**Customer visit: sack-lifting arm for bagging lines**

The buyer supplies builders of bagging and sack-emptying lines, who bolt the unit in beside their own machines and resell it. They want about 300 a year of a pneumatic pillar manipulator: a floor-standing, air-powered arm that one operator guides by hand to pick up sacks of cement, feed or fertiliser and put them down elsewhere.

What they need:

- Payload 150 kg, reach 3.9 m, endless slew. Sacks must be handled anywhere from 1.5 m out to full reach.
- Lift from floor level to stacks 1.5 m high. Sacks are up to 400 mm across and get a quarter turn either way to bond the layers.
- Duty: 300 sacks of 50 kg a shift and ten 150 kg loads a day, 250 days a year, for eight years.
- Clear height in the halls is 3.3 m, and the roofs can carry nothing.
- Floor space at most 1.4 x 1.7 m. Each site sets M20 floor anchors, each good for 6 kN of lift.
- At most 300 kg, so that a small stacker can place it.
- Air at 0.8 to 1 MPa is on site. No electrics, because of the dust.
- If the air fails or a hose comes off, the sack stays up and stays gripped. One slip of the hand must not release it. Afterwards it must be possible to lower the load without air.
- With a 50 kg sack the arm stays where it is let go.
- The pneumatics follow ISO 4414.

Price matters a great deal: this is a low-priced machine, sold against people lifting by hand.

The maker is a general machinery builder with its own machining, sheet, tube and welding shops. It has regular suppliers for castings, forgings, mouldings, heat treatment, plating and standard components.

**Design reasoning**

**1. What the load does to the arm.** The sack, gripper and hoist weigh about 184 kg. At 4.14 m that is 184 × 9.81 × 4.14 = 7.5 kN m, and the arm's own links add up to 1.5. The pillar is therefore reckoned to see 9.0 kN m in any direction. An elbow halfway out sees about 3.9 kN m.

**2. Anchor the base, don't ballast it.** On a base 1,200 wide, standing free would take 9.0 / 0.6 = 15 kN of total weight, far over the mass limit. Anchored, the tilt less the weight's help is 9.0 - 3.9 × 0.6 = 6.7 kN m. Two anchors 1.14 m from the tipping edge take 2.9 kN each. With the arm over a corner, the anchor opposite takes most: 9.0 × (0.77 / 2.18 + 0.64 / 2.58) - 3.9 / 4 = 4.4 kN. The base is a 1,200 x 1,500 frame of 80 x 40 channel. Its walls are 3 to 8 mm, thickest in the middle ribs and tie under the column.

**3. Split the lift between a boom and a hanging hoist.**
- A hoist alone needs 1.5 m of stroke. Its closed length would be about 1.67 m, so its hook would hang at 1.5 + 0.35 + 1.67 = 3.5 m, above the ceiling limit.
- A boom alone would dip about 60° to reach the floor, and its tip would draw in by nearly half the boom's length.
- Together, a 600 mm hoist and a 1,550 mm boom moving from 35° below level to 17° above give 0.60 + 1.34 = 1.94 m.

**4. Jib, elbow, boom.** A single rigid arm would only serve a circle. A 2,100 mm jib and an elbow turning 160° each way cover the whole ring. With a jib of 1,900 the jaws would stop some 0.4 m above the floor at 3.9 m. The jib is 60 x 90 x 5 box. Alone, at the drop post's front it would see 184 × 9.81 × 3.885 = 7.01 kN m, or 209 MPa from the load, so a brace runs below it from the drop post.

**5. Slew without a large ring bearing.** The column is 165 x 4.5 pipe: 9.0 kN m / 88,600 mm³ = 102 MPa, and about 155 at the hatch near its foot. A ring welded inside backs the wall at the gussets' tips. The jib's spindle runs down into it through two sealed spherical roller bearings 208 apart, which take 9.0 / 0.208 = 43 kN. At its 75/39 seat the spindle sees 9.0 kN m / 38,400 mm³ = 234 MPa even if nothing else helps; S355 this thick yields at 315. Two track rollers on eccentric axles bear on a hardened ring level with the lower bearing and relieve it. They cannot take the sideways tilt of a bent elbow, which is why the spindle is sized to do without them. Air passes up the 39 mm bore to a rotary union, so slew is endless.

**6. An elbow that stays put.** The pin rolls in two needle bearings 106 apart, at 3.9 / 0.106 = 37 kN each. Such a joint drifts when the loaded jib twists. Three disc springs under the pin's nut therefore squeeze the sleeve between two linings. With 2.0 kN of spring force, 1.2 kN of arm and sack on the upper lining, and friction of 0.3, the drag is (2.0 + 2.0 + 1.2) × 0.3 × 27 mm, or about 42 N m. The estimated drift torque with 50 kg is 30 N m; springs set to 1.5 kN would hold only 34 against it. Polyurethane buffers stop the arm at 160°. At 1 m/s it brings 96 J, and each buffer is rated at 180 J.

**7. Cylinders at 0.8 MPa, less a tenth for friction.**

| Axis | Needs with 150 kg | Gets | Next size down |
|---|---|---|---|
| Boom, level | 2.94 kN m | bore 125 on a 393 mm lever: 3.47 | bore 100: 2.2, fails |
| Boom, lowest / highest | 2.40 / 2.81 kN m | 3.0 / 3.2 | – |
| Hoist | 1.78 kN | bore 63, rod 20: 2.02 | bore 50: 1.19, fails |
| Each jaw | 125 N m | bore 63 on 71 mm: 159 | – |

The boom is 50 x 50 x 4 box. At its cylinder lug it sees 1.8 kN × 0.475 m / 10,460 mm³ = 82 MPa. The frame's post has 6 mm walls because the cylinder's lugs load it in both directions on every lift.

**8. Grip and release.** Two jaws swing 55° under the sack, and a crossed link makes them move as one. Open, they leave about 495 mm. Each has its own cylinder, with a pilot-operated check valve in the port, so no hose holds the grip. The hoist and boom have check valves of the same kind, opened only while the lift lever is held to lower. The jaw's opening line is blocked until then too, so release takes both levers. A button on each holding valve lowers the load without air.

**9. Hoses.** 8 mm tube runs along the arm under ties. Loops beside the elbow, behind the boom pivot and behind the hoist give each motion its length. The hoses limit the gripper to half a turn each way.

**10. Making, at 300 a year.** This volume does not repay patterns or press tools.
- Frames, column and arms: sawn S355 channel, pipe and box, coped or milled, MIG welded.
- Lugs, gussets, hood, jaws: laser-cut plate, folded where needed. Paired eyes are reamed in line after welding.
- Track ring and elbow pin: turned 42CrMo4, induction hardened and ground. Ring, head pipe and cap are welded first, then the track and both bearing seats are ground in one holding.
- Pivot pins: turned C45, zinc plated.
- Bought: cylinders, valves, bearings, rollers, seals, buffers, fittings.

**11. Assembly and service.**
1. Anchor the base and bolt on the column with eight M16.
2. Slip the bearing cover onto the jib's spindle, then fit bearings, seals, rollers and buffers. Lower the spindle into the column, screw down the cover and set the rollers.
3. Fit the spindle cap with union and riser tube. Plug the tube in through the column's hatch and close it.
4. Lay in the upper brake lining and hang the elbow frame, then fit the lower lining, link, springs and nut. Bolt the link last, at the height the nut has given it.
5. Pin on boom, boom cylinder and the bench-built gripper. Run the tubes.
6. Leak-test, set throttles and brake, proof-load.

The elbow and boom pivot have grease nipples. The slew bearings are greased for life.

**12. Check against the brief.**

- Payload 150 kg: met by the drives at both ends of boom travel; to be proof-loaded.
- Reach 3.9 m: met, 4.14 m with the boom level. Endless slew: met.
- Inner limit 1.5 m: met, about 0.7 m.
- Stack of 1.5 m: met, the swinging jaws clear 1.76 m with the boom fully up, where it still reaches 2.59 + 1.48 = 4.07 m. Less the 135 mm sink under 150 kg with the elbow square, they clear 1.62 m.
- Floor level at full reach: met. With the hoist run out and the boom 29° down, the jaws touch the floor at 2.59 + 1.35 = 3.94 m.
- Sacks 400 mm across: opening met; grip on real sacks to be tested.
- Quarter turn: met, the hoses allow half a turn each way.
- Hall height 3.3 m: met, 2.93 m with the boom up. Nothing hangs from the roof.
- Floor space: met, 1.2 x 1.5 m.
- Mass 300 kg: met by estimate at 250 kg; the first unit is to be weighed.
- Anchors: met, 4.4 kN of 6 with the arm over a corner.
- Air supply: met at 0.8 MPa; 0.6 MPa lifts about 120 kg. No electrics: met.
- Load held on air failure, two-handed release, lowering without air: provided; to be tested.
- Stays where let go: elbow met by estimate, 42 N m against 30, as long as the linings' friction stays above 0.21. The slew has no brake and relies on a level base; how level must be worked out from its bearings' friction, or a drag brake added; to be tested.
- Eight years' duty: to be tested. The post's welds are estimated at a million lifts of 50 kg or 120,000 of 150 kg; the duty's 600,000 and 20,000 use 0.77 of that. Fatigue of the column's welds and hatch, bent both ways as the arm slews, and of the spindle's shoulder must be worked out before release.
- Dust: the slew and elbow bearings are sealed, but the rod ends, jaw bearings and boom bushes are open; to be tested.
- ISO 4414: to be assessed.
- Price: not costed; parts and shop hours must be priced before release.

Trade-off I accept:
- With 150 kg and the elbow square, the slim jib twists about 3.3° and the load sinks some 135 mm.
Still open:
- Holding the elbow under 150 kg means tightening its nut a little over half a turn, which makes it about three times as stiff. Left as set for 50 kg, it can drift. The buyer has yet to say whether resetting it for the ten heavy loads a day will do; if not, the brake must change.
- A hard side pull on the extended hoist can ask more than the boom cylinder gives. The largest pull has to be worked out, then the cylinder enlarged or the pull limited.

One risk I do not accept: if a sack tears, trapped air throws the gripper up. Nothing guards against that, so the operator must not lean over it. Before release the hoist and the boom each need a damper that caps their upward speed, proved by cutting loose 150 kg slung from the shut jaws with the lift lever let go, and the hoist's must leave the gripper its quarter turn. Their force, stroke and mounts have still to be worked out, and the model lacks both.

design.py (build123d, millimetres) builds the pieces and their assembly, and ends with product, the parts list, where each made piece names the folder of its shop programs. Its other words: bodies: what moves as one, the first standing still; joins: how the copies of a body hold; joints: a tree, each at 0 in the pose drawn; stops: copies that meet at the end of a range; loops: pins that close a linkage; cables: drawn only; order: each copy with the way it comes from, and how far; show: about six seconds of the product at work; stands: false if it is held, hung or bolted down; mounted: what a wall, door or bench holds; carries: the load of its use; yearly: how many are made in a year; spec: the ratings, loads, sizes and flows of such a product; drives: what moves each axis; tools: tool points with their payload. Part 1 of 4:

FILE: design.py
"""Pneumatic pillar manipulator for sacks: 150 kg, 3.9 m of reach, endless slew."""
from collections import namedtuple
from math import asin, atan2, cos, degrees, dist, pi, radians, sin, sqrt, tan

from build123d import *


# ---------------------------------------------------------------- pose
SLEW, ELBOW, DIP, SWIVEL = -73.5, 19, 35, 31.5
HANGER_SWING, HANGER_ROCK = [-87.5, 67.5], [-10, 10]
ELBOW_LIMIT, BOOM_LIFT, JAW_SWING, LEVER_THROW = 160, 52, 55, 15

# ---------------------------------------------------------------- stock and standards
Section = namedtuple("Section", "w h wall")
Thread = namedtuple("Thread", "d pitch")
Bearing = namedtuple("Bearing", "bore d width")
CHANNEL = Section(80, 40, 4)  # walls of all sections
LIGHT_CHANNEL, SIDE_CHANNEL, MID_CHANNEL = [CHANNEL._replace(wall=wall) for wall in (3, 5, 8)]  # each to its share of the tipping moment
FOOT_BOX, JIB_BOX, DROP_BOX = Section(80, 80, 4), Section(60, 90, 5), Section(50, 90, 4)
ARM_BOX, POST_BOX = Section(50, 50, 4), Section(60, 50, 6)  # the post's thick wall carries the boom cylinder's lugs
BRACE_BOX, GUIDE_BOX = Section(40, 40, 3), Section(40, 40, 4)
CORNER = 1.5  # outer radius of a box section, in walls
G18, G14, G38, G12 = Thread(9.73, 0.907), Thread(13.16, 1.337), Thread(16.66, 1.337), Thread(20.96, 1.814)  # ISO 228
M3, M4, M5, M6, M8 = Thread(3, 0.5), Thread(4, 0.7), Thread(5, 0.8), Thread(6, 1), Thread(8, 1.25)
M10, M12, M16, M20 = Thread(10, 1.5), Thread(12, 1.75), Thread(16, 2), Thread(20, 2.5)
M16X1, M16F, M20F, M22F, M30F = Thread(16, 1), Thread(16, 1.5), Thread(20, 1.5), Thread(22, 1.5), Thread(30, 1.5)
HEX = {6: (10, 4, 5.2, 7), 8: (13, 5.3, 6.8, 9.2), 10: (16, 6.4, 8.4, 11.4), 12: (18, 7.5, 10.8, 14.4), 16: (24, 10, 14.8, 19.6), 20: (30, 12.5, 18, 24)}  # flats, head, nut, lock nut
WASHER = {6: (6.4, 12, 1.6), 8: (8.4, 16, 1.6), 10: (10.5, 20, 2), 12: (13, 24, 2.5), 16: (17, 30, 3)}
WEDGE_WASHER = {8: (8.7, 13.5, 2.5), 12: (13, 19.5, 2.5), 16: (17, 25.4, 3.4)}
CLEAR = {4: 4.5, 5: 5.5, 6: 6.6, 8: 9, 12: 13.5, 16: 18, 20: 22}
SUNK_HEAD = {5: 11.2, 6: 13.44}  # ISO 10642
CLINCH_HOLE = 8.7  # for M6
PLAY, TIGHT, LEAD_IN, EDGE, BREAK, SLOT_CORNER, CENTRE_DEEP = 0.04, 0.02, 0.8, 0.5, 0.3, 6, 3
TUBE, PILOT_TUBE = 8, 4

# ---------------------------------------------------------------- base and column
BASE_W, BASE_D, FOOT_H = 1200, 1500, 55
BASE_TOP = FOOT_H + CHANNEL.w
RAIL_L = BASE_D - 2 * CHANNEL.h
WELL, RIB_PITCH = 200, 365  # half the bay under the column; the ribs' spacing
RIB_L = BASE_W / 2 - CHANNEL.h - WELL
BEARER_L, COPE_L, COPE_H = 2 * (WELL - CHANNEL.wall), CHANNEL.h - CHANNEL.wall, CHANNEL.wall + 0.5
PAD_T, PAD_L, ANCHOR_AT = 8, 130, (66, 16)  # a hole for an M20 floor anchor in each pad
FLANGE_D, FLANGE_T, FLANGE_HOLE = 420, 15, 146
FLANGE_EAR, FLANGE_EAR_R = 24, 66  # four ears inside the pipe hold the flange down while its rim is broken
FLANGE_EARS = [(FLANGE_EAR_R * i, FLANGE_EAR_R * j) for i, j in ((1, 0), (0, 1), (-1, 0), (0, -1))]
BOLT_OUT, BOLT_ALONG = 177, 55
BOLT_PAD, BOLT_PAD_T = (2 * (WELL - CHANNEL.wall - BOLT_OUT), 50), 16  # tapped pads under the channels' flanges
FLANGE_BOLTS = [(BOLT_OUT, s * BOLT_ALONG, turn) for turn in (0, 90, 180, 270) for s in (-1, 1)]
COLUMN_D, COLUMN_WALL, COLUMN_TOP = 165, 4.5, 2130
COLUMN_R, COLUMN_Z = COLUMN_D / 2, BASE_TOP + FLANGE_T
COLUMN_BORE = COLUMN_D - 2 * COLUMN_WALL
# Track ring, head and cap are welded into one short head, whose track and two seats are then ground in one holding; its long skirt is welded on the column last
SKIRT_BORE, SKIRT_SPIGOT, SKIRT_SPIGOT_L = 151, COLUMN_BORE - 0.5, 5
TRACK_MID, TRACK_WEB, TRACK_LEAD, TRACK_BELOW, TRACK_ABOVE = 1893, 35, 2, 64, 45  # the rollers' height; the ring's ends lie so far below and above it
TRACK_Z, TRACK_H = TRACK_MID - TRACK_BELOW, TRACK_BELOW + TRACK_ABOVE
COVER_T, COVER_PILOT, COVER_PITCH, COVER_TURN = 8, 2, 146, 60  # the bearing's cover and its screws
CAP_H, CAP_BORE, CAP_FLOOR, CAP_TAP = 55, 118, 6, 14
CAP_Z = COLUMN_TOP - COVER_T - CAP_H
COLUMN_L, HEAD_L = TRACK_Z - COLUMN_Z, CAP_Z - TRACK_Z - TRACK_H
GUSSET_W, GUSSET_H, GUSSET_T, GUSSET_TOE = 100, 215, 8, 8
STIFFENER_D, STIFFENER_BORE, STIFFENER_T, STIFFENER_UP = COLUMN_BORE - 0.4, 100, 10, GUSSET_H - 2  # a ring inside the pipe backs the gussets' tips
INLET_Z, INLET_TURN = 228, -104
HATCH_Z, HATCH_TURN, HATCH = 255, 90, (110, 70)  # a hand hole behind the column, for the riser tube
HATCH_T, HATCH_H, HATCH_ARC, HATCH_PITCH = 2, 150, 62, 128
SHELF_Z, SHELF_TURN, SHELF_T, SHELF_W, FILTER_R = 655, 97, 5, 60, 120  # air preparation behind the column
NECK_HOLE = M30F.d + 1
SIDE_BOLT_TURN, SIDE_BOLT_ZS = 187, (628, 650)  # two bolts in the column's side, for a bracket of the user's

# slew lock for transport
LOCK_TURN, LOCK_Z, GUIDE_L, LOCK_TRAVEL = -37, 1750, 140, 22
LOCK_R = COLUMN_R + GUIDE_BOX.w / 2
LOCK_BAR, LOCK_BELOW, LOCK_ABOVE, LOCK_SLOT, LOCK_SLOT_DEEP = 30, 66, 108, 8, 4
LOCK_SIDE = GUIDE_BOX.w / 2 - GUIDE_BOX.wall - LOCK_BAR / 2
EAR_W, EAR_H, EAR_T, LOCK_PAD, LOCK_PAD_T = 11, 75, 4, 22, 8
LOCK_FOOT = (24, GUIDE_BOX.w, 4)  # closes the guide under the bar

# ---------------------------------------------------------------- slew: the jib's spindle turns in two bearings inside the column
HEAD_BEARING, FOOT_BEARING, SEAL = Bearing(75, 130, 38), Bearing(55, 100, 31), Bearing(85, 100, 9)  # BS2-2215-2RS, BS2-2211-2RS and a lip seal
HEAD_SEAT_L, BEARING_CORNER = COVER_PILOT + HEAD_BEARING.width, 1.5
HEAD_BEARING_Z = COLUMN_TOP - COVER_T - HEAD_SEAT_L
FOOT_BEARING_Z = TRACK_MID - FOOT_BEARING.width / 2  # level with the rollers, which relieve it; spindle and bearings bear the whole tilt without them
CIRCLIP_D, CIRCLIP_T, CIRCLIP_GROOVE, CIRCLIP_LAND = 52, 2, 2.15, 5  # DIN 471, 55
HUB_D, SPINDLE_BORE, SPINDLE_TOP = 75, 39, 2256
SHANK_FOOT, SHANK_HEAD = 64, HEAD_BEARING.bore - 2 * EDGE  # the shank thickens with its moment, from bearing to bearing
SPINDLE_COLLAR, SPINDLE_COLLAR_L, HUB_FILLET = SEAL.bore, COVER_PILOT + COVER_T, 3  # a collar inside the cover stands on the head bearing, and is the seal's track
SPINDLE_Z = FOOT_BEARING_Z - CIRCLIP_GROOVE - CIRCLIP_LAND
PLUG_D, PLUG_T, PLUG_SPIGOT, PLUG_SPIGOT_L, PLUG_PITCH, PLUG_TAP = 64, 12, SPINDLE_BORE - 0.4, 8, 49, 11  # the dark cap on the spindle

# ---------------------------------------------------------------- elbow: the pin rolls in two needle bearings; a drag brake, set by the pin's nut, keeps the arm where it is let go
SLEEVE_D, SLEEVE_Z, SLEEVE_L = 70, 2100, 160
ELBOW_BEARING, ELBOW_SEAL = Bearing(42, 52, 30), Bearing(42, 52, 4)  # NK42/30 and G42x52x4
BRAKE_D, BRAKE_DISC_T, LINING_BORE, LINING_T = 64, 4, 45, 3  # a disc on the pin and one on the link's boss squeeze the sleeve between two linings
RECESS_D, RECESS_L = BRAKE_D + 1, BRAKE_DISC_T + LINING_T  # disc and lining lie in the sleeve's end, out of the dust
SEAL_IN, LIP_GRIP, ELBOW_SEAT_D = RECESS_L + 1, 0.3, ELBOW_BEARING.d - TIGHT
BEARING_IN = SEAL_IN + ELBOW_SEAL.width + ELBOW_BEARING.width
ELBOW_SPACER, ELBOW_SPACER_L, GREASE_HOLE = (51, 2.6), SLEEVE_L - 2 * BEARING_IN, 8  # a tube between the bearings' rings
OVERFLOW_D, OVERFLOW_DOWN = 6, 10  # under the upper bearing, spare grease leaves into the closed jib beam, so that none is forced past the seals onto the linings
DISC_SPRING, DISC_SPRING_FREE, DISC_SPRING_SET, DISC_SPRINGS = (20.4, 40, 2.25), 3.15, 2.95, 3  # DIN 2093 A40; so set, they press with 2 kN

# ---------------------------------------------------------------- jib
JIB_L, JIB_Z = 2100, 2205
JIB_UNDER = JIB_Z - JIB_BOX.h / 2
BEAM_START, BEAM_END, STUB_END = 28, 24.5, 31  # from the axis of spindle or sleeve to the sawn end
ROLLER, ROLLER_L, ROLLER_RACE, ROLLER_FLOAT = Bearing(20, 52, 25), 24, 27, 0.5  # PWTR2052-2RS; its outer ring's width and its side plates; how far it stands off the lower plate
DROP_X, DROP_Z = 210, TRACK_MID - ROLLER.width / 2 - ROLLER_FLOAT
DROP_L, DROP_BACK, DROP_FRONT = JIB_UNDER - DROP_Z, DROP_X - DROP_BOX.h / 2, DROP_X + DROP_BOX.h / 2
PACKER_L, PACKER_W, PACKER_T = 60, 30, 10
BRACE_FOOT, BRACE_KNEE = (DROP_FRONT, 1903), (1790, JIB_UNDER - PACKER_T - BRACE_BOX.h / 2)
BRACE_L = dist(BRACE_FOOT, BRACE_KNEE)
BRACE_RISE = degrees(atan2(BRACE_KNEE[1] - BRACE_FOOT[1], BRACE_KNEE[0] - BRACE_FOOT[0]))
STUB_L = JIB_L - BRACE_KNEE[0]
ROLLER_SPREAD, ROLLER_PLATE_T, ROLLER_EYE = 24, 10, 24
ROLLER_GAP, ROLLER_R = ROLLER.width + ROLLER_FLOAT, COLUMN_R + ROLLER.d / 2
ROLLERS = [(ROLLER_R * cos(radians(ROLLER_SPREAD)), s * ROLLER_R * sin(radians(ROLLER_SPREAD))) for s in (-1, 1)]
ECCENTRIC, AXLE_SEAT, AXLE_NECK, AXLE_FLATS, AXLE_HEAD, AXLE_GAP, AXLE_THREAD_L = 1.5, 28, 14, 30, 6, 0.5, 13  # turning an axle sets its roller to the track
AXLE_SEAT_L, AXLE_JOURNAL_L = AXLE_GAP + ROLLER_PLATE_T + ROLLER_FLOAT, ROLLER.width - 0.5  # the nut clamps the roller's inner ring between seat and upper plate
AXLE_NECK_END = AXLE_SEAT_L + ROLLER.width + ROLLER_PLATE_T - 1
AXLE_HOLES = [(x + ECCENTRIC * y / ROLLER_R, y - ECCENTRIC * x / ROLLER_R) for x, y in ROLLERS]
PLATE_TAIL, PLATE_CLEAR, NOTCH_W = 64, 4.5, 34

# ---------------------------------------------------------------- elbow frame
POST_X, POST_Z, PIVOT = 400, 2035, (490, 2450)
POST_BACK, POST_FRONT = POST_X - POST_BOX.h / 2, POST_X + POST_BOX.h / 2
END_CAP_T, ARM_Z, ARM_TAIL = 3, 2293, 27
FRAME_TOP = PIVOT[1] + ARM_BOX.h / 2
POST_L = FRAME_TOP - END_CAP_T - POST_Z
ARM_UNDER, ARM_TOP = ARM_Z - ARM_BOX.h / 2, ARM_Z + ARM_BOX.h / 2
DIAGONAL_RISE, DIAGONAL_TOE, DIAGONAL_LAND = 20.5, -24, 2
DIAGONAL_L = (POST_BACK - DIAGONAL_TOE + DIAGONAL_LAND * sin(radians(DIAGONAL_RISE))) / cos(radians(DIAGONAL_RISE))  # along its top face
LINK_Z, LINK_END, LINK_TAIL, LINK_PIN_D, WINDOW_W = 2060, 18.5, 16, 12, 41
ANCHOR = (560, LINK_Z)
WINDOW_H = LINK_Z + WINDOW_W / 2 + 4.5 - POST_Z
BOSS_D, BOSS_L, BOSS_FLOOR, BOSS_HOLE, BOSS_TRAVEL = 50, 80, 6, 21, 2  # the boss slides on the pin, whose shoulder stands off its floor, for the linings' wear
BOSS_Z, COLLAR_Z = SLEEVE_Z + BRAKE_DISC_T - BOSS_L, SLEEVE_Z + SLEEVE_L - BRAKE_DISC_T
ELBOW_COLLAR, ELBOW_SPIGOT, ELBOW_JOURNAL, ELBOW_THREAD_L, ELBOW_FILLET = ARM_BOX.w, 40, ELBOW_BEARING.bore - PLAY, 44, 1
CHEEK_T, CHEEK_GAP = 8, POST_BOX.w
LINK_SLEEVE_D, LINK_SLEEVE_L = 20, POST_BOX.w - 2 * POST_BOX.wall - 0.1  # keeps the post from being crushed
LINK_SLOT, LINK_FLOAT = LINK_PIN_D + 0.2, 1.5  # the sleeve is slotted upright: the link rises or sinks by so much, to where the elbow's nut draws its boss
LUG_T, LUG_H, LUG_GAP, LUG_ROOT = 8, 40, 26, (2040, 2100)

# ---------------------------------------------------------------- elbow stops: a short peg on each side of the jib holds a buffer square to the folded frame's post
BUFFER_D, BUFFER_H, BUFFER_NOSE, BUFFER_STUD_L = 63, 63, 6, 16
PEG_D, PEG_SLANT = 55, 180 - ELBOW_LIMIT
PEG_X = JIB_L - POST_X / cos(radians(PEG_SLANT)) + JIB_BOX.w / 2 * tan(radians(PEG_SLANT))  # where its axis leaves the beam's side
PEG_L = POST_X * tan(radians(PEG_SLANT)) - JIB_BOX.w / 2 / cos(radians(PEG_SLANT)) - POST_BOX.w / 2 - BUFFER_H

# ---------------------------------------------------------------- boom
BOOM_L, BOOM_OVER, HANGER_DROP = 1550, 25, 8
ROD_LUG, ROD_LUG_TOE = (1075, -70), 60  # the toe spreads the cylinder's push along the boom's wall
BOOM_BOSS_D = 38
Bush = namedtuple("Bush", "bore d length flange flange_t")
BUSH_TIGHT, GREASE_GROOVE = 0.08, (3, 0.8)  # a bush closes in by as much when it is pressed; its groove leads the grease from the boss's middle
BOOM_BUSH, PIVOT_SLEEVE_L = Bush(25, 30, 20, BOOM_BOSS_D, 4.5), CHEEK_GAP - 0.1  # bronze bushes on a hardened sleeve, which the pin clamps in the fork
TIP_SLOT_W, TIP_SLOT_BACK, SPACER_D = 28, 24, 22

SHORT, PROUD = 1, 0.3  # a pin's shoulder ends inside the fork, so that its nut clamps; or outside, so that an eye keeps its play
# pins: shank, grip, thread, thread's length, head's flats, head's height
Pin = namedtuple("Pin", "d grip thread thread_l flats head")
BOOM_PIN = Pin(20, CHEEK_GAP + 2 * CHEEK_T - SHORT, M16, 26, 27, 8)
CYLINDER_PIN = Pin(20, LUG_GAP + 2 * LUG_T + PROUD, M16, 26, 27, 8)
HANGER_PIN = Pin(16, ARM_BOX.w - SHORT, M12, 20, 22, 7)
LINK_PIN = Pin(LINK_PIN_D, POST_BOX.w - SHORT, M10, 17, 17, 6)
# pins with an E-clip: shank, head to groove, the diameters of head and groove, and the clip's thickness, diameter and mouth
ClipPin = namedtuple("ClipPin", "d grip head groove clip_t clip_d mouth")
PIN_END, CLIP_PLAY = 3, 0.05

# ---------------------------------------------------------------- cylinders
Ram = namedtuple("Ram", "bore cap cap_l pitch tie rod thread body stroke port boss boss_l seals")
BOOM_RAM = Ram(125, 136, 42, 110, M12, 32, M20F, 650, 350, G12, 60, 14, (3,))
HOIST_RAM = Ram(63, 75, 30, 56, M8, 20, M16F, 696, 600, G38, 40, 12, (3, 20))
BARREL_WALL, SPIGOT_L, PISTON_L, TIE_IN, CUSHION_END, PORT_L = 3, 4, 28, 12, 10, 10
PISTON_SEAL_W, PISTON_SEAL_H = 5, 4
Eye = namedtuple("Eye", "bore ball width head head_w length thread deep shank flats")
BOOM_EYE = Eye(CYLINDER_PIN.d, 35, 25, 50, 18, 77, M20F, 33, 27.5, 30)
HOIST_EYE = Eye(HANGER_PIN.d, 28.5, 21, 42, 15, 64, M16F, 28, 22, 22)
REAR_EYE_L, REAR_FLANGE_T, REAR_EYE_D, REAR_EYE_T, REAR_RING_D, EYE_SPARE = 50, 12, 56, 20, 40, 4
REAR_SEAT_D = REAR_RING_D - PLAY
ROD_PIN = (PIVOT[0] + ROD_LUG[0] * cos(radians(DIP)) + ROD_LUG[1] * sin(radians(DIP)), PIVOT[1] - ROD_LUG[0] * sin(radians(DIP)) + ROD_LUG[1] * cos(radians(DIP)))
RAM_SHUT, RAM_DIP = dist(ANCHOR, ROD_PIN), degrees(atan2(ANCHOR[1] - ROD_PIN[1], ROD_PIN[0] - ANCHOR[0]))
HANG = 768  # hanger pin to the hood's roof

# ---------------------------------------------------------------- gripper; z = 0 is the top of the hood
HOOD_L, HOOD_W, HOOD_H, HOOD_T, HOOD_R = 350, 300, 166, 4, 4  # the load hangs by roof and sides
ROOF_FLAT, ROOF_SLOPE, ROOF_L = 110, 55, 103
SILL_W, RETURN_W, RETURN_TOP, RELIEF = 45, 20, -91, 2
SILL_BAR_T, SILL_BAR_W = 5, SILL_W - HOOD_R - HOOD_T  # stiffens the sill under the bearing blocks
SILL_BAR_Y = HOOD_W / 2 - SILL_W + SILL_BAR_W / 2
LUG_BEAM = Section(20, 20, 3)  # takes the jaw cylinder's push to the sides
SLOT_W, SLOT_START = 46, 22
WINDOW, WINDOW_R = HOIST_RAM.cap + 3, 8
VENT_D, VENT_OUT, VENT_UP, VENT_NOTCH = 21, 15, 16, 28  # an elbow turns the hoist's throttle up through the roof, where its needle is reached
ROOF_TAB, ROOF_TAB_T, ROOF_TAB_AT = 20, 5, 76  # tapped tabs on the sides take the screws in the slopes' corners
ROOF_TAB_Y = HOOD_W / 2 - HOOD_T - ROOF_TAB / 2
MANIFOLD, MANIFOLD_H, MANIFOLD_PITCH, SOCKET_L = (32, 18), 26, 25, 12  # two distributors under the roof feed both jaw cylinders
OPEN_FEED, GRIP_FEED = (72, 7), (72, 30)
MANIFOLD_SCREWS = [(x + s * MANIFOLD_PITCH / 2, y) for x, y in (OPEN_FEED, GRIP_FEED) for s in (-1, 1)]
SADDLE_T, SADDLE_R, SADDLE_W, SADDLE_FLOOR, SADDLE_RISER, SADDLE_WING = 5, 6, 110, 39, 14, 73  # carries the hood on the hoist's cap
SADDLE_H = SADDLE_RISER + 2 * (SADDLE_R + SADDLE_T)
HOIST_Z = -HOOD_T - SADDLE_H + SADDLE_T
SADDLE_BOLTS = [(x, y) for y in (-118, 118) for x in (-20, 20)]  # the roof rests on the saddle's wings; these only keep it there
ROOF_HOLES = {CLEAR[6]: SADDLE_BOLTS, CLEAR[4]: MANIFOLD_SCREWS, TUBE + 6.5: [OPEN_FEED, GRIP_FEED]}
BLOCK_H, BLOCK_L, BLOCK_W, BLOCK_FOOT, BLOCK_PITCH, BLOCK_R, BLOCK_TAB = 24, 72, 16, 14, 54, 21, (20, 4)  # the jaws' bearing blocks
JAW_BEARING, JAW_BALL, JAW_RING_W, TAB_PLAY = Bearing(17, 30, 14), 25, 10, 0.4  # GE17C
JOURNAL_D, JOURNAL_L, BLOCK_SEAT = JAW_BEARING.bore - 0.03, JAW_BEARING.width + 2, JAW_BEARING.d - PLAY
SHAFT_X, SHAFT_Z, SHAFT_D, BLOCK_Y = 125, -HOOD_H + HOOD_T + SILL_BAR_T + BLOCK_H, 20, 120
BLOCK_BOLTS = [SHAFT_X + s * BLOCK_PITCH / 2 for s in (-1, 1)]
JAW_T, JAW_R, JAW_W, JAW_TOP_W, JAW_DROOP = 5, 5, 430, 300, 11
JAW_LEGS, JAW_BENDS, SHOULDER, NECK_EDGE, NECK_R, LIP_R = (66, 92, 91), (-48, -33), 3, 100, 2.5, 4
JAW_HOLE, JAW_PITCH, JAW_ROWS = 42, 80, (4, 5)
LEVER_Y, LEVER_T, LEVER_L, LEVER_EYE, LEVER_HUB = -90, 8, 81, 10, 19
LEVER_TIP = (-LEVER_L * sin(radians(JAW_SWING / 2)), LEVER_L * cos(radians(JAW_SWING / 2)))
LEVER_BELLY, LEVER_HEEL = (42, 52), (74, -8)
FINGER_ROOT, FINGER_DEEP, FINGER_TOE, FINGER_END = (60, -37), 10, 20, 3  # the lever runs on under the jaw as a rib, past both bends
JAW_DIP, JAW_LUG_T, JAW_LUG_EYE = -2, 20, 16  # jaw cylinders and their lugs
JAW_BORE, JAW_STROKE, JAW_CASE, JAW_CASE_L, JAW_ROD, JAW_ROD_OUT, JAW_ROD_TAP = 63, 75, 77, 121, 20, 8, 15  # CQ2D63-75DC
JAW_EAR_L, JAW_EAR_R, JAW_EAR_GAP, JAW_EAR_W, JAW_FLANGE_T = 30, 14, 22, 44, 8
JAW_WALL, JAW_PISTON, JAW_PORT_IN, JAW_RIB = 15, 16, 10.5, (7, 19)
JAW_PORTS, JAW_PORT_UP, JAW_ROD_END = (JAW_EAR_L + JAW_PORT_IN, JAW_EAR_L + JAW_CASE_L - JAW_PORT_IN), JAW_CASE / 2 + JAW_RIB[0], JAW_EAR_L + JAW_CASE_L + JAW_ROD_OUT
FORK_L, FORK_W, STUD_L, STUD_IN, STUD_NUT = 40, 20, 30, 13, 5  # clevis DIN 71752 G10 x 20 on an M10 stud
CLEVIS_PIN, ANCHOR_PIN = ClipPin(10, FORK_W + 0.8, 14, 8, 1, 16, 6.5), ClipPin(14, JAW_EAR_W + 0.8, 19, 10, 1.2, 20, 8.3)
SYNC_R, SYNC_EYE, SYNC_T, SYNC_PLAY = 28, 11, 6, 0.2  # a crossed link makes the two jaws move as one
SYNC_TILT = degrees(asin(SYNC_R / SHAFT_X))
SYNC_ANGLES = (90 + SYNC_TILT + JAW_SWING / 2, -90 - SYNC_TILT + JAW_SWING / 2)  # each jaw's arm, up from the outward horizontal
SYNC_PINS = [(s * (SHAFT_X + SYNC_R * cos(radians(a))), SHAFT_Z + SYNC_R * sin(radians(a))) for s, a in zip((1, -1), SYNC_ANGLES)]
SYNC_NOTCH = (LEVER_HUB - SHAFT_D / 2 + 1.5, LEVER_T + 0.4)
JAW_TIP = (SHAFT_X + LEVER_TIP[0], SHAFT_Z + LEVER_TIP[1])
JAW_SHUT = JAW_ROD_END + STUD_NUT + FORK_L
JAW_ANCHOR = (JAW_TIP[0] - JAW_SHUT * cos(radians(JAW_DIP)), JAW_TIP[1] + JAW_SHUT * sin(radians(JAW_DIP)))
HANDLE_D, HANDLE_WALL, HANDLE_R, HANDLE_START, HANDLE_X, HANDLE_LOW, HANDLE_TOP = 20, 2, 45, 80, 268, -68, 160
GRIP_PAD_T, GRIP_PAD, GRIP_PAD_X, GRIP_BOLTS = 6, (52, 72), 103, (30, 52)
HANDLE_Y = HOOD_W / 2 + GRIP_PAD_T + HANDLE_D / 2
GRIP_HOLES = [(GRIP_PAD_X + i * GRIP_BOLTS[0] / 2, HANDLE_LOW + j * GRIP_BOLTS[1] / 2) for i in (-1, 1) for j in (-1, 1)]
CROSS_D, CROSS_Z, CROSS_END = 16, 30, 6
CROSS_SET, CROSS_COPE = (HANDLE_D - CROSS_D) / 2, HANDLE_D + 0.4
PANEL_T, PANEL_FROM, PANEL_TO, PANEL_CORNER = 3, 0, 155, 32
PANEL_X = HANDLE_X - HANDLE_D / 2 - PANEL_T
JAW_VALVE, LIFT_VALVE, BALANCER = (19, 120), (110, 60), (122, 122)
VALVE_H, VALVE_HEAD, VALVE_L, VALVE_T, VALVE_PORTS, VALVE_PIVOT = 35, 30, 58, 22, (25, 35, 44, 53, 63), 3
VALVE_SCREW_Y, INSERTED = 9.5, 11
BULKHEAD_L, CHECK_L, OUTLET_UP, UNION_L, PILOT_OUT, INTERLOCK_D, INTERLOCK_L = 28, 42, 42, 42, 18, 17, 44
FITTING_UP, FITTING_OUT, FITTING_L, Y_SPREAD, FILTER_BODY = 15, 22, 8, 7, 40

UP, DOWN = (Align.CENTER, Align.CENTER, Align.MIN), (Align.CENTER, Align.CENTER, Align.MAX)
FROM_X = (Align.MIN, Align.CENTER, Align.CENTER)


# ================================================================ sketches that several pieces share
def box_section(s):
    with BuildSketch(Plane.YZ) as sketch:
        RectangleRounded(s.w, s.h, CORNER * s.wall)
        RectangleRounded(s.w - 2 * s.wall, s.h - 2 * s.wall, (CORNER - 1) * s.wall, mode=Mode.SUBTRACT)
    return sketch.sketch


def channel_section(s):
    with BuildSketch(Plane.YZ) as sketch:
        Rectangle(s.w, s.h, align=(Align.CENTER, Align.MIN))
        with Locations((0, s.wall)):
            Rectangle(s.w - 2 * s.wall, s.h, align=(Align.CENTER, Align.MIN), mode=Mode.SUBTRACT)
    return sketch.sketch


def half_section(*points):
    """Radius and height, to be revolved about Z."""
    with BuildSketch(Plane.XZ) as sketch:
        with BuildLine():
            Polyline(*points, close=True)
        make_face()
    return sketch.sketch


def stepped(z, *steps):
    """A shaft's half section: (diameter, length) upward from z."""
    points = [(0, z)]
    for d, length in steps:
        points += [(d / 2, z), (d / 2, z + length)]
        z += length
    return half_section(*points, (0, z))


def hexagon(flats, z=0):
    with BuildSketch(Plane.XY.offset(z)) as sketch:
        RegularPolygon(flats / 2, 6, major_radius=False)
    return sketch.sketch


def hex_crown(flats, z0, z1, both=False):
    """What stays of a hexagon when its corners are chamfered."""
    r, corner = flats / 2 - 0.2, flats / sqrt(3) + 0.2
    drop = (corner - r) * tan(radians(30))
    return half_section((0, z0), *([(r, z0), (corner, z0 + drop)] if both else [(corner, z0)]), (corner, z1 - drop), (r, z1), (0, z1))


def fold_planes(t, r, legs, bends):
    """The underside of each straight leg of a folded strip, at its start; the first lies on XY."""
    planes, here = [Plane.XY], Location()
    for leg, bend in zip(legs, bends):
        centre = r + t if bend > 0 else -r
        here = here * Pos(leg, 0, centre) * Rot(0, -bend, 0) * Pos(0, 0, -centre)
        planes.append(Plane(here))
    return planes


def fold_section(t, r, legs, bends):
    planes = fold_planes(t, r, legs, bends)
    spot = lambda k, x, z: (lambda p: (p.X, p.Z))(planes[k].from_local_coords((x, 0, z)))
    with BuildSketch(Plane.XZ) as sketch:
        with BuildLine():
            for z in (0, t):
                for k, leg in enumerate(legs):
                    straight = Line(spot(k, 0, z), spot(k, leg, z))
                    if k < len(bends):
                        TangentArc(straight @ 1, spot(k + 1, 0, z), tangent=straight % 1)
            Line(spot(0, 0, 0), spot(0, 0, t))
            Line(spot(-1, legs[-1], 0), spot(-1, legs[-1], t))
        make_face()
    return sketch.sketch


def rims(part, *spots):
    """The round edges at each (diameter, height)."""
    return [e for e in part.edges().filter_by(GeomType.CIRCLE) if any(abs(2 * e.radius - d) < 1e-3 and abs(e.arc_center.Z - z) < 1e-3 for d, z in spots)]


def slant(x, angle):
    """A sawn end through the axis at x, leaning by angle; its normal points along the bar."""
    return Plane((x, 0, 0), z_dir=(cos(radians(angle)), 0, -sin(radians(angle))))


def centre_hole(z):
    """For the tailstock, in a shaft's lower end."""
    return half_section((0, z), (CENTRE_DEEP * tan(radians(30)), z), (0, z + CENTRE_DEEP))


def blind_thread(thread, deep):
    """A tapped hole with its drilled end, as a feature of the part being built."""
    core, end = thread.d - thread.pitch, deep + 2 * thread.pitch
    Hole(thread.d / 2, deep)
    Hole(core / 2, end)
    with Locations((0, 0, -end)):
        Cone(0, core / 2, core / 2 * tan(radians(31)), align=DOWN, mode=Mode.SUBTRACT)


def relief(thread):
    """Diameter and width of a thread's relief groove."""
    return round(thread.d - 1.4 * thread.pitch, 1), max(3, round(1.6 * thread.pitch))


# ================================================================ base
def channel(section, length):
    with BuildPart() as piece:
        extrude(channel_section(section), length / 2, both=True)
    return piece.part


def make_end_rail():
    with BuildPart() as piece:
        add(channel(LIGHT_CHANNEL, BASE_W))
        chamfer(piece.faces().filter_by(Plane.YZ).edges(), BREAK)  # its ends lie open at the base's corners
    return piece.part


def make_side_rail():
    return channel(SIDE_CHANNEL, RAIL_L)


def make_rib():
    return channel(LIGHT_CHANNEL, RIB_L)


def make_middle_rib():
    return channel(MID_CHANNEL, RIB_L)


def make_runner():
    with BuildPart() as piece:
        extrude(channel_section(CHANNEL), RAIL_L / 2, both=True)
        with Locations(*[Pos(s * BOLT_ALONG, CHANNEL.w / 2, WELL - BOLT_OUT) * Rot(-90, 0, 0) for s in (-1, 1)]):
            Hole(CLEAR[16] / 2, CHANNEL.wall)
    return piece.part


def coped_channel(section):
    with BuildPart() as piece:
        extrude(channel_section(section), BEARER_L / 2, both=True)
        with GridLocations(BEARER_L, CHANNEL.w, 2, 2):  # coped to enter the runners
            Box(2 * COPE_L, 2 * COPE_H, CHANNEL.h, align=UP, mode=Mode.SUBTRACT)
    return piece.part


def make_centre_tie():  # joins the middle ribs under the column
    return coped_channel(MID_CHANNEL)


def make_bearer():
    with BuildPart() as piece:
        add(coped_channel(CHANNEL))
        with Locations(*[Pos(s * BOLT_ALONG, CHANNEL.w / 2, WELL - BOLT_OUT) * Rot(-90, 0, 0) for s in (-1, 1)]):
            Hole(CLEAR[16] / 2, CHANNEL.wall)
    return piece.part


def make_bolt_pad():
    with BuildPart() as piece:
        Box(*BOLT_PAD, BOLT_PAD_T, align=UP)
        Hole(M16.d / 2, BOLT_PAD_T)
    return piece.part


def make_foot():
    with BuildPart() as piece:
        extrude(box_section(FOOT_BOX), FOOT_H - PAD_T)
    return piece.part


def make_foot_pad():
    with BuildPart() as piece:
        with BuildSketch():
            with Locations(((PAD_L - FOOT_BOX.w) / 2, 0)):
                RectangleRounded(PAD_L, FOOT_BOX.w, CORNER * FOOT_BOX.wall)
            with Locations(ANCHOR_AT):
                Circle(CLEAR[20] / 2, mode=Mode.SUBTRACT)
        extrude(amount=PAD_T)
    return piece.part


# ================================================================ column
def make_column():
    """The hatch faces +X."""
    with BuildPart() as piece:
        Cylinder(COLUMN_R, COLUMN_L, align=UP)
        Cylinder(COLUMN_R - COLUMN_WALL, COLUMN_L, align=UP, mode=Mode.SUBTRACT)
        with Locations(Rot(0, 0, INLET_TURN - HATCH_TURN) * Plane((COLUMN_R, 0, INLET_Z - COLUMN_Z), z_dir=(1, 0, 0)).location):
            Hole(M16X1.d / 2, 2 * COLUMN_WALL)  # air inlet
        with Locations(*[Rot(0, 0, SIDE_BOLT_TURN - HATCH_TURN) * Plane((COLUMN_R, 0, z - COLUMN_Z), z_dir=(1, 0, 0)).location for z in SIDE_BOLT_ZS]):
            Hole(M8.d / 2, 2 * COLUMN_WALL)
        with BuildSketch(Plane((COLUMN_R, 0, HATCH_Z - COLUMN_Z), x_dir=(0, 0, 1), z_dir=(1, 0, 0))):
            SlotOverall(*HATCH)
            with GridLocations(HATCH_PITCH, 0, 2, 1):
                Circle(M5.d / 2)
        extrude(amount=-COLUMN_R, mode=Mode.SUBTRACT)
    return piece.part


def make_column_stiffener():
    return ring(STIFFENER_D, STIFFENER_BORE, STIFFENER_T)


def make_hatch_cover():
    """One long edge lies along Y; it curls down from there."""
    with BuildPart() as piece:
        with BuildSketch(Plane.YZ):
            Rectangle(HATCH_H, HATCH_T, align=(Align.CENTER, Align.MIN))
        revolve(axis=Axis((0, 0, -COLUMN_R), (0, 1, 0)), revolution_arc=HATCH_ARC)
        with Locations(Pos(0, 0, -COLUMN_R) * Rot(0, HATCH_ARC / 2, 0) * Pos(0, 0, COLUMN_R)), GridLocations(0, HATCH_PITCH, 1, 2):
            Hole(CLEAR[5] / 2, 2 * HATCH_T)
    return piece.part


def make_track_ring():
    """The rollers run on the hardened band outside its web; the spindle's lower bearing sits inside it."""
    (below, above), low = (reach - TRACK_WEB / 2 + SKIRT_SPIGOT_L for reach in (TRACK_BELOW, TRACK_ABOVE)), -SKIRT_SPIGOT_L
    with BuildPart() as piece:
        revolve(stepped(low, (SKIRT_SPIGOT, SKIRT_SPIGOT_L), (COLUMN_D, TRACK_H), (SKIRT_SPIGOT, SKIRT_SPIGOT_L)), Axis.Z)
        revolve(stepped(low, (SKIRT_BORE, below), (FOOT_BEARING.d + TIGHT, TRACK_WEB), (SKIRT_BORE, above)), Axis.Z, mode=Mode.SUBTRACT)
        chamfer(rims(piece, (SKIRT_SPIGOT, low), (SKIRT_SPIGOT, TRACK_H + SKIRT_SPIGOT_L)), LEAD_IN)
        chamfer(rims(piece, (FOOT_BEARING.d + TIGHT, TRACK_BELOW + TRACK_WEB / 2)), TRACK_LEAD)
    return piece.part


def make_column_head():
    return ring(COLUMN_D, COLUMN_BORE, HEAD_L)


def make_flange():
    with BuildPart() as piece:
        with BuildSketch():
            Circle(FLANGE_D / 2)
            Circle(FLANGE_HOLE / 2, mode=Mode.SUBTRACT)
            with Locations(*FLANGE_EARS):
                Circle(FLANGE_EAR / 2)
            with Locations(*[Rot(0, 0, turn) * Pos(x, y) for x, y, turn in FLANGE_BOLTS]):
                Circle(CLEAR[16] / 2, mode=Mode.SUBTRACT)
        extrude(amount=FLANGE_T)
        with Locations(*FLANGE_EARS):
            Hole(CLEAR[6] / 2, FLANGE_T)
    return piece.part


def make_gusset():
    with BuildPart() as piece:
        with BuildSketch():
            Polygon((GUSSET_TOE, 0), (GUSSET_W, 0), (GUSSET_W, GUSSET_TOE), (GUSSET_TOE / 2, GUSSET_H), (0, GUSSET_H), (0, GUSSET_TOE), align=None)
        extrude(amount=GUSSET_T)
    return piece.part


def make_column_cap():
    """The seat of the spindle's upper bearing."""
    seat, skirt = HEAD_BEARING.d + TIGHT, SKIRT_SPIGOT_L + CAP_H - HEAD_SEAT_L - CAP_FLOOR
    with BuildPart() as piece:
        revolve(stepped(-SKIRT_SPIGOT_L, (SKIRT_SPIGOT, SKIRT_SPIGOT_L), (COLUMN_D, CAP_H)), Axis.Z)
        revolve(stepped(-SKIRT_SPIGOT_L, (SKIRT_BORE, skirt), (CAP_BORE, CAP_FLOOR), (seat, HEAD_SEAT_L)), Axis.Z, mode=Mode.SUBTRACT)
        chamfer(rims(piece, (SKIRT_SPIGOT, -SKIRT_SPIGOT_L), (seat, CAP_H)), LEAD_IN)
        with Locations((0, 0, CAP_H)), PolarLocations(COVER_PITCH / 2, 4):
            blind_thread(M6, CAP_TAP)
    return piece.part


def make_bearing_cover():
    """Its pilot holds the bearing's outer ring down; the seal is pressed into its bore."""
    pilot, bore = HEAD_BEARING.d - 2 * PLAY, SEAL.d
    with BuildPart() as piece:
        revolve(stepped(-COVER_PILOT, (pilot, COVER_PILOT), (COLUMN_D, COVER_T)), Axis.Z)
        Hole(bore / 2, COVER_T)
        chamfer(rims(piece, (pilot, -COVER_PILOT), (bore, -COVER_PILOT), (COLUMN_D, COVER_T)), LEAD_IN)
        with Locations((0, 0, COVER_T)), PolarLocations(COVER_PITCH / 2, 4):
            CounterSinkHole(CLEAR[6] / 2, SUNK_HEAD[6] / 2, COVER_T, 90)
    return piece.part


def make_spindle():
    """The jib's hub, running on down into the column; the air's riser tube passes through it."""
    foot, seat = FOOT_BEARING.bore + TIGHT, HEAD_BEARING.bore + TIGHT
    shank, seat_z, top = (z - SPINDLE_Z for z in (FOOT_BEARING_Z + FOOT_BEARING.width, HEAD_BEARING_Z, SPINDLE_TOP))
    shoulder = seat_z + HEAD_BEARING.width
    hub_z = shoulder + SPINDLE_COLLAR_L
    with BuildPart() as piece:
        revolve(stepped(0, (foot, CIRCLIP_LAND), (CIRCLIP_D, CIRCLIP_GROOVE), (foot, FOOT_BEARING.width)), Axis.Z)
        revolve(half_section((0, shank), (SHANK_FOOT / 2, shank), (SHANK_HEAD / 2, seat_z), (0, seat_z)), Axis.Z)
        revolve(stepped(seat_z, (seat, HEAD_BEARING.width), (SPINDLE_COLLAR, SPINDLE_COLLAR_L), (HUB_D, top - hub_z)), Axis.Z)
        Hole(SPINDLE_BORE / 2, top)
        fillet(rims(piece, (seat, shoulder)), BEARING_CORNER)
        fillet(rims(piece, (HUB_D, hub_z)), HUB_FILLET)
        chamfer(rims(piece, (foot, 0), (SPINDLE_BORE, 0), (SPINDLE_COLLAR, shoulder), (HUB_D, top), (SPINDLE_BORE, top)), LEAD_IN)
        chamfer(rims(piece, (SHANK_FOOT, shank), (seat, seat_z), (SPINDLE_COLLAR, hub_z)), EDGE)
        with Locations((0, 0, top)), GridLocations(0, PLUG_PITCH, 1, 2):
            blind_thread(M5, PLUG_TAP)
    return piece.part


def make_spindle_cap():
    with BuildPart() as piece:
        revolve(stepped(-PLUG_SPIGOT_L, (PLUG_SPIGOT, PLUG_SPIGOT_L), (PLUG_D, PLUG_T)), Axis.Z)
        chamfer(rims(piece, (PLUG_SPIGOT, -PLUG_SPIGOT_L), (PLUG_D, PLUG_T)), LEAD_IN)
        Hole(G14.d / 2, PLUG_T)  # G1/4: the rotary union below, the outlet elbow above
        with Locations((0, 0, PLUG_T)), GridLocations(0, PLUG_PITCH, 1, 2):
            CounterSinkHole(CLEAR[5] / 2, SUNK_HEAD[5] / 2, PLUG_T, 90)
    return piece.part

def make_filter_shelf():
    with BuildPart() as piece:
        with BuildSketch():
            with Locations((FILTER_R, 0)):
                Circle(SHELF_W / 2)
            Rectangle(FILTER_R, SHELF_W, align=(Align.MIN, Align.CENTER))
            Circle(COLUMN_R, mode=Mode.SUBTRACT)
            with Locations((FILTER_R, 0)):
                Circle(NECK_HOLE / 2, mode=Mode.SUBTRACT)
        extrude(amount=SHELF_T)
    return piece.part


def make_lock_guide():
    with BuildPart() as piece:
        extrude(box_section(GUIDE_BOX), GUIDE_L / 2, both=True)
        with Locations((0, 0, GUIDE_BOX.h / 2)):
            Hole(M10.d / 2, GUIDE_BOX.wall)
    return piece.part


def make_lock_pad():
    with BuildPart() as piece:
        Box(LOCK_PAD, LOCK_PAD, LOCK_PAD_T, align=UP)
        Hole(M10.d / 2, LOCK_PAD_T)
    return piece.part


def make_lock_ear():
    with BuildPart() as piece:
        Box(EAR_W, EAR_H, EAR_T, align=(Align.MIN, Align.CENTER, Align.MIN))
    return piece.part


def make_lock_foot():
    with BuildPart() as piece:
        Box(*LOCK_FOOT, align=UP)
    return piece.part


def make_lock_bar():
    with BuildPart() as piece:
        with BuildSketch(Plane.YZ.offset(-LOCK_BELOW)):
            RectangleRounded(LOCK_BAR, LOCK_BAR, 2)
        extrude(amount=LOCK_BELOW + LOCK_ABOVE)
        with BuildSketch(Plane.XY.offset(LOCK_BAR / 2)):  # the clamp screw's tip runs in it and ends the travel
            with Locations((-LOCK_TRAVEL / 2, 0)):
                SlotCenterToCenter(LOCK_TRAVEL, LOCK_SLOT)
        extrude(amount=-LOCK_SLOT_DEEP, mode=Mode.SUBTRACT)
    return piece.part


# ================================================================ jib
def make_elbow_sleeve():
    """One bore seats both bearings and their seals; each end has a recess for the brake."""
    with BuildPart() as piece:
        Cylinder(SLEEVE_D / 2, SLEEVE_L, align=UP)
        revolve(stepped(0, (RECESS_D, RECESS_L), (ELBOW_SEAT_D, SLEEVE_L - 2 * RECESS_L), (RECESS_D, RECESS_L)), Axis.Z, mode=Mode.SUBTRACT)
        chamfer(rims(piece, *[(d, z) for d in (SLEEVE_D, RECESS_D) for z in (0, SLEEVE_L)], (ELBOW_SEAT_D, RECESS_L), (ELBOW_SEAT_D, SLEEVE_L - RECESS_L)), EDGE)
        with Locations(Plane((0, SLEEVE_D / 2, SLEEVE_L / 2), z_dir=(0, 1, 0))):
            Hole(M6.d / 2, SLEEVE_D / 4)  # grease nipple
        with Locations(Plane((-SLEEVE_D / 2, 0, SLEEVE_L - BEARING_IN - OVERFLOW_DOWN), z_dir=(-1, 0, 0))):
            Hole(OVERFLOW_D / 2, SLEEVE_D / 4)
    return piece.part


def make_elbow_spacer():
    d, wall = ELBOW_SPACER
    with BuildPart() as piece:
        add(ring(d, d - 2 * wall, ELBOW_SPACER_L))
        with Locations(Plane((0, d / 2, ELBOW_SPACER_L / 2), z_dir=(0, 1, 0)), Plane((-d / 2, 0, ELBOW_SPACER_L - OVERFLOW_DOWN), z_dir=(-1, 0, 0))):
            Hole(GREASE_HOLE / 2, 2 * wall)
    return piece.part


def make_brake_lining():
    return ring(BRAKE_D, LINING_BORE, LINING_T)


def ring(d, bore, length, edge=0.0):
    with BuildPart() as piece:
        Cylinder(d / 2, length, align=UP)
        Cylinder(bore / 2, length, align=UP, mode=Mode.SUBTRACT)
        if edge:
            chamfer(piece.edges().filter_by(GeomType.CIRCLE), edge)
    return piece.part


def make_jib_beam():
    with BuildPart() as piece:
        extrude(box_section(JIB_BOX).moved(Pos(BEAM_START, 0, 0)), JIB_L - BEAM_START - BEAM_END)
        Hole(HUB_D / 2, JIB_BOX.h)  # coped to spindle and sleeve
        with Locations((JIB_L, 0, 0)):
            Hole(SLEEVE_D / 2, JIB_BOX.h)
    return piece.part


def make_stop_peg():
    """Along X from its slanted end, which lies on the beam; the buffer is screwed into its square end."""
    with BuildPart() as piece:
        with BuildSketch(Plane.YZ):
            Circle(PEG_D / 2)
        extrude(amount=PEG_L, both=True)
        split(bisect_by=slant(0, PEG_SLANT), keep=Keep.TOP)
        with Locations(Plane.YZ):
            Hole(M10.d / 2, PEG_L)
    return piece.part


def make_drop_post():
    with BuildPart() as piece:
        extrude(box_section(DROP_BOX), DROP_L)
    return piece.part


def make_brace():
    with BuildPart() as piece:
        extrude(box_section(BRACE_BOX), BRACE_L + BRACE_BOX.h, both=True)
        split(bisect_by=slant(0, BRACE_RISE), keep=Keep.TOP)
        split(bisect_by=slant(BRACE_L, BRACE_RISE / 2), keep=Keep.BOTTOM)
    return piece.part


def make_brace_stub():
    with BuildPart() as piece:
        extrude(box_section(BRACE_BOX), STUB_L - STUB_END, both=True)
        split(bisect_by=slant(0, -BRACE_RISE / 2), keep=Keep.TOP)
        with Locations((STUB_L, 0, 0)):
            Hole(SLEEVE_D / 2, BRACE_BOX.h)
    return piece.part


def make_knee_packer():
    with BuildPart() as piece:
        Box(PACKER_L, PACKER_W, PACKER_T, align=(Align.MIN, Align.CENTER, Align.MIN))
    return piece.part


def roller_plate_outline(end, tail):
    (x, y), flank = ROLLERS[1], radians(60)
    with BuildSketch() as sketch:
        with BuildLine():
            Polyline((x - ROLLER_EYE, y), (x - ROLLER_EYE, 0), (end, 0), (end, tail / 2), *([(DROP_BACK, tail / 2)] if end > DROP_BACK else []), (x + ROLLER_EYE * cos(flank), y + ROLLER_EYE * sin(flank)))
            CenterArc((x, y), ROLLER_EYE, degrees(flank), 180 - degrees(flank))
        make_face()
        mirror(about=Plane.XZ)
        Circle(COLUMN_R + PLATE_CLEAR, mode=Mode.SUBTRACT)
    return sketch.sketch


def make_lower_roller_plate():
    with BuildPart() as piece:
        extrude(roller_plate_outline(DROP_FRONT + 6, PLATE_TAIL), ROLLER_PLATE_T, dir=(0, 0, 1))
        Box(2 * LOCK_R + NOTCH_W, NOTCH_W, ROLLER_PLATE_T, align=UP, mode=Mode.SUBTRACT)  # takes the lock bar
        with Locations(*AXLE_HOLES):
            Hole(AXLE_SEAT / 2, ROLLER_PLATE_T)
    return piece.part


def make_upper_roller_plate():
    with BuildPart() as piece:
        extrude(roller_plate_outline(DROP_BACK, DROP_BOX.w), ROLLER_PLATE_T, dir=(0, 0, 1))
        with Locations(*AXLE_HOLES):
            Hole(AXLE_NECK / 2, ROLLER_PLATE_T)
    return piece.part


def pin(p):
    """The head stands on z = 0; shank and thread point down."""
    tip = -p.grip - p.thread_l
    with BuildPart() as piece:
        extrude(hexagon(p.flats), p.head)
        revolve(hex_crown(p.flats, 0, p.head), Axis.Z, mode=Mode.INTERSECT)
        revolve(stepped(tip, (p.thread.d, p.thread_l), (p.d - PLAY, p.grip)), Axis.Z)
        chamfer(rims(piece, (p.thread.d, tip)), 0.6 * p.thread.pitch)
        chamfer(rims(piece, (p.d - PLAY, -p.grip)), 0.3)
        revolve(centre_hole(tip), Axis.Z, mode=Mode.SUBTRACT)
    return piece.part


def clip_pin(p):
    """The head stands on z = 0; the shank points down."""
    shank, tip = p.d - PLAY, -p.grip - p.clip_t - CLIP_PLAY - PIN_END
    with BuildPart() as piece:
        revolve(stepped(tip, (shank, PIN_END), (p.groove, p.clip_t + CLIP_PLAY), (shank, p.grip), (p.head, PIN_END)), Axis.Z)
        chamfer(rims(piece, (shank, tip), (p.head, PIN_END)), LEAD_IN)
    return piece.part


def make_roller_axle():
    """Seat, neck and thread point down from the head on z = 0; the journal is offset toward +X."""
    shoulder, neck = -AXLE_SEAT_L - AXLE_JOURNAL_L, -AXLE_NECK_END
    tip = neck - AXLE_THREAD_L
    with BuildPart() as piece:
        extrude(hexagon(AXLE_FLATS), AXLE_HEAD)
        revolve(hex_crown(AXLE_FLATS, 0, AXLE_HEAD), Axis.Z, mode=Mode.INTERSECT)
        Cylinder((AXLE_SEAT - PLAY) / 2, AXLE_SEAT_L, align=DOWN)
        with Locations((ECCENTRIC, 0, 0)):
            Cylinder((ROLLER.bore - TIGHT) / 2, -shoulder, align=DOWN)
        revolve(stepped(tip, (M12.d, AXLE_THREAD_L), (AXLE_NECK - PLAY, shoulder - neck)), Axis.Z)
        chamfer(rims(piece, (M12.d, tip)), 0.6 * M12.pitch)
        chamfer(rims(piece, (AXLE_NECK - PLAY, neck), (ROLLER.bore - TIGHT, shoulder), (AXLE_SEAT - PLAY, -AXLE_SEAT_L)), 0.3)
        revolve(centre_hole(tip), Axis.Z, mode=Mode.SUBTRACT)
    return piece.part


# ================================================================ elbow frame
def make_upper_arm():
    with BuildPart() as piece:
        extrude(box_section(ARM_BOX).moved(Pos(-ARM_TAIL, 0, 0)), ARM_TAIL + POST_BACK)
        Hole(ELBOW_SPIGOT / 2, ARM_BOX.h)
    return piece.part


def make_post():
    """Along X from its foot; +Z is the side toward the elbow."""
    with BuildPart() as piece:
        extrude(box_section(POST_BOX), POST_L)
        chamfer(piece.faces().sort_by(Axis.X)[0].edges(), BREAK)
        with BuildSketch(Plane.XY.offset(POST_BOX.h / 2)):  # the lower link enters here
            RectangleRounded(2 * WINDOW_H, WINDOW_W, SLOT_CORNER)
        extrude(amount=-POST_BOX.wall, mode=Mode.SUBTRACT)
        with Locations(Plane.XZ.offset(0).shift_origin((LINK_Z - POST_Z, 0, 0))):
            Hole(LINK_PIN.d / 2, POST_BOX.w)  # reamed after welding, in a jig that sits on the elbow pin
    return piece.part


def make_diagonal():
    """Along X from its toe; its top face is z = 0."""
    slope, h = tan(radians(DIAGONAL_RISE)), ARM_BOX.h
    with BuildPart() as piece:
        with BuildSketch(Plane.XZ):
            Polygon((0, 0), (0, -DIAGONAL_LAND), ((h - DIAGONAL_LAND) / slope, -h), (DIAGONAL_L - h * slope, -h), (DIAGONAL_L, 0), align=None)
        extrude(amount=ARM_BOX.w / 2, both=True)
        chamfer(piece.faces().filter_by(Plane.XZ).edges(), BREAK)
        extrude(box_section(ARM_BOX).moved(Pos(0, 0, -h / 2)), DIAGONAL_L + h, both=True, mode=Mode.INTERSECT)
    return piece.part


def end_cap(s):
    with BuildPart() as piece:
        with BuildSketch():
            RectangleRounded(s.h, s.w, CORNER * s.wall)
        extrude(amount=END_CAP_T)
    return piece.part


def make_end_cap():
    return end_cap(ARM_BOX)


def make_post_cap():
    return end_cap(POST_BOX)


def make_elbow_pin():
    """z = 0 is the brake disc, which stands on the upper lining. One ground diameter runs through both bearings and the link's boss."""
    collar, journal = ARM_UNDER - COLLAR_Z, COLLAR_Z - BOSS_Z - BOSS_FLOOR - BOSS_TRAVEL
    (neck, neck_l), tip = relief(M20), -journal - ELBOW_THREAD_L
    with BuildPart() as piece:
        revolve(stepped(tip, (M20.d, ELBOW_THREAD_L - neck_l), (neck, neck_l), (ELBOW_JOURNAL, journal), (BRAKE_D, BRAKE_DISC_T), (ELBOW_COLLAR, collar - BRAKE_DISC_T), (ELBOW_SPIGOT - 0.2, ARM_BOX.h)), Axis.Z)
        chamfer(rims(piece, (M20.d, tip)), 0.6 * M20.pitch)
        chamfer(rims(piece, (ELBOW_JOURNAL, -journal), (ELBOW_SPIGOT - 0.2, collar + ARM_BOX.h)), LEAD_IN)
        chamfer(rims(piece, (BRAKE_D, 0), (BRAKE_D, BRAKE_DISC_T), (ELBOW_COLLAR, collar)), BREAK)
        fillet(rims(piece, (ELBOW_JOURNAL, 0)), ELBOW_FILLET)
        revolve(centre_hole(tip), Axis.Z, mode=Mode.SUBTRACT)
    return piece.part


def lug(length, height, t, hole):
    """Round about its hole, square at x = -length."""
    with BuildPart() as piece:
        with BuildSketch():
            Rectangle(length, height, align=(Align.MAX, Align.CENTER))
            Circle(height / 2)
        extrude(amount=t)
        Hole(hole / 2, t)
    return piece.part


def make_cheek():
    return lug(PIVOT[0] - POST_BACK, ARM_BOX.h, CHEEK_T, BOOM_PIN.d)


def tapered_lug(length, ends):
    """Round about its hole; its root lies at x = -length, between these two values of y."""
    root = [Vector(-length, y) for y in ends]
    low, high = [(p.normalized() * LUG_H / 2).rotate(Axis.Z, s * (90 - degrees(asin(LUG_H / 2 / p.length)))) for p, s in zip(root, (1, -1))]
    with BuildPart() as piece:
        with BuildSketch():
            with BuildLine():
                Polyline(high, root[1], root[0], low)
                ThreePointArc(low, (LUG_H / 2, 0), high)
            make_face()
        extrude(amount=LUG_T, dir=(0, 0, 1))
        Hole(CYLINDER_PIN.d / 2, LUG_T)
    return piece.part


def make_anchor_lug():
    return tapered_lug(ANCHOR[0] - POST_FRONT, [z - ANCHOR[1] for z in LUG_ROOT])


def make_lower_link():
    with BuildPart() as piece:
        extrude(box_section(BRACE_BOX).moved(Pos(LINK_END, 0, 0)), POST_X + LINK_TAIL - LINK_END)
        Hole(BOSS_D / 2, BRACE_BOX.h)
        with Locations(Plane.XZ.shift_origin((POST_X, 0, 0))):
            Hole(LINK_SLEEVE_D / 2, BRACE_BOX.w)
    return piece.part


def make_link_boss():
    """A cup: its rim is the lower brake disc, and the disc springs press on its floor."""
    with BuildPart() as piece:
        revolve(stepped(0, (BOSS_D, BOSS_L - BRAKE_DISC_T), (BRAKE_D, BRAKE_DISC_T)), Axis.Z)
        with Locations((0, 0, BOSS_L)):
            CounterBoreHole(BOSS_HOLE / 2, ELBOW_BEARING.bore / 2, BOSS_L - BOSS_FLOOR, BOSS_L)
        chamfer(rims(piece, (BOSS_D, 0), (ELBOW_BEARING.bore, BOSS_L)), LEAD_IN)
        chamfer(rims(piece, (BRAKE_D, BOSS_L - BRAKE_DISC_T), (BRAKE_D, BOSS_L)), BREAK)
    return piece.part


def make_link_sleeve():
    """Faced to suit the post's tube. Its slot lies along Y, and passes the link's push to the pin by one flank."""
    with BuildPart() as piece:
        Cylinder((LINK_SLEEVE_D - 0.1) / 2, LINK_SLEEVE_L, align=UP)
        with BuildSketch():
            SlotCenterToCenter(2 * LINK_FLOAT, LINK_SLOT, rotation=90)
        extrude(amount=LINK_SLEEVE_L, mode=Mode.SUBTRACT)
        chamfer(piece.faces().filter_by(Plane.XY).edges(), BREAK)
    return piece.part


def make_link_pin():
    return pin(LINK_PIN)


# ================================================================ boom
def make_boom():
    with BuildPart() as piece:
        extrude(box_section(ARM_BOX).moved(Pos(-BOOM_OVER, 0, 0)), BOOM_L + 2 * BOOM_OVER)
        chamfer(piece.faces().filter_by(Plane.YZ).edges(), BREAK)
        with Locations(Plane.XZ):
            Hole(BOOM_BOSS_D / 2, ARM_BOX.w)
        with Locations(Plane.XZ.shift_origin((BOOM_L, 0, -HANGER_DROP))):
            Hole(HANGER_PIN.d / 2, ARM_BOX.w)
        with BuildSketch(Plane.XY.offset(-ARM_BOX.h / 2)):  # the hanger swings in this slot
            with Locations((BOOM_L + BOOM_OVER, 0)):
                RectangleRounded(2 * (BOOM_OVER + TIP_SLOT_BACK), TIP_SLOT_W, SLOT_CORNER)
        extrude(amount=ARM_BOX.wall, mode=Mode.SUBTRACT)
    return piece.part


def make_boom_boss():
    with BuildPart() as piece:
        add(ring(BOOM_BOSS_D - 0.2, BOOM_BUSH.d, ARM_BOX.w, EDGE))
        with Locations(Plane((BOOM_BOSS_D / 2, 0, ARM_BOX.w / 2), z_dir=(1, 0, 0))):
            Hole(M6.d / 2, BOOM_BOSS_D / 4)  # grease nipple, reached through the boom's open tail
    return piece.part


def make_boom_bush():
    """Its flange stands on z = 0; the grease groove lies toward +X."""
    b, (wide, deep) = BOOM_BUSH, GREASE_GROOVE
    with BuildPart() as piece:
        revolve(stepped(-b.length, (b.d + BUSH_TIGHT, b.length), (b.flange, b.flange_t)), Axis.Z)
        Hole(b.bore / 2, b.length)
        chamfer(rims(piece, (b.d + BUSH_TIGHT, -b.length), (b.bore, -b.length), (b.bore, b.flange_t)), EDGE)
        Box(b.bore / 2 + deep, wide, 2 * b.length, align=FROM_X, mode=Mode.SUBTRACT)
    return piece.part


def make_pivot_sleeve():
    return ring(BOOM_BUSH.bore - BUSH_TIGHT - PLAY, BOOM_PIN.d + 0.2, PIVOT_SLEEVE_L, EDGE)


def make_rod_lug():
    return tapered_lug(-ROD_LUG[1] - ARM_BOX.h / 2, (-ROD_LUG_TOE, LUG_H / 2))


def make_rear_eye():
    return lug(REAR_EYE_L - REAR_FLANGE_T, REAR_EYE_D, REAR_EYE_T, REAR_SEAT_D)
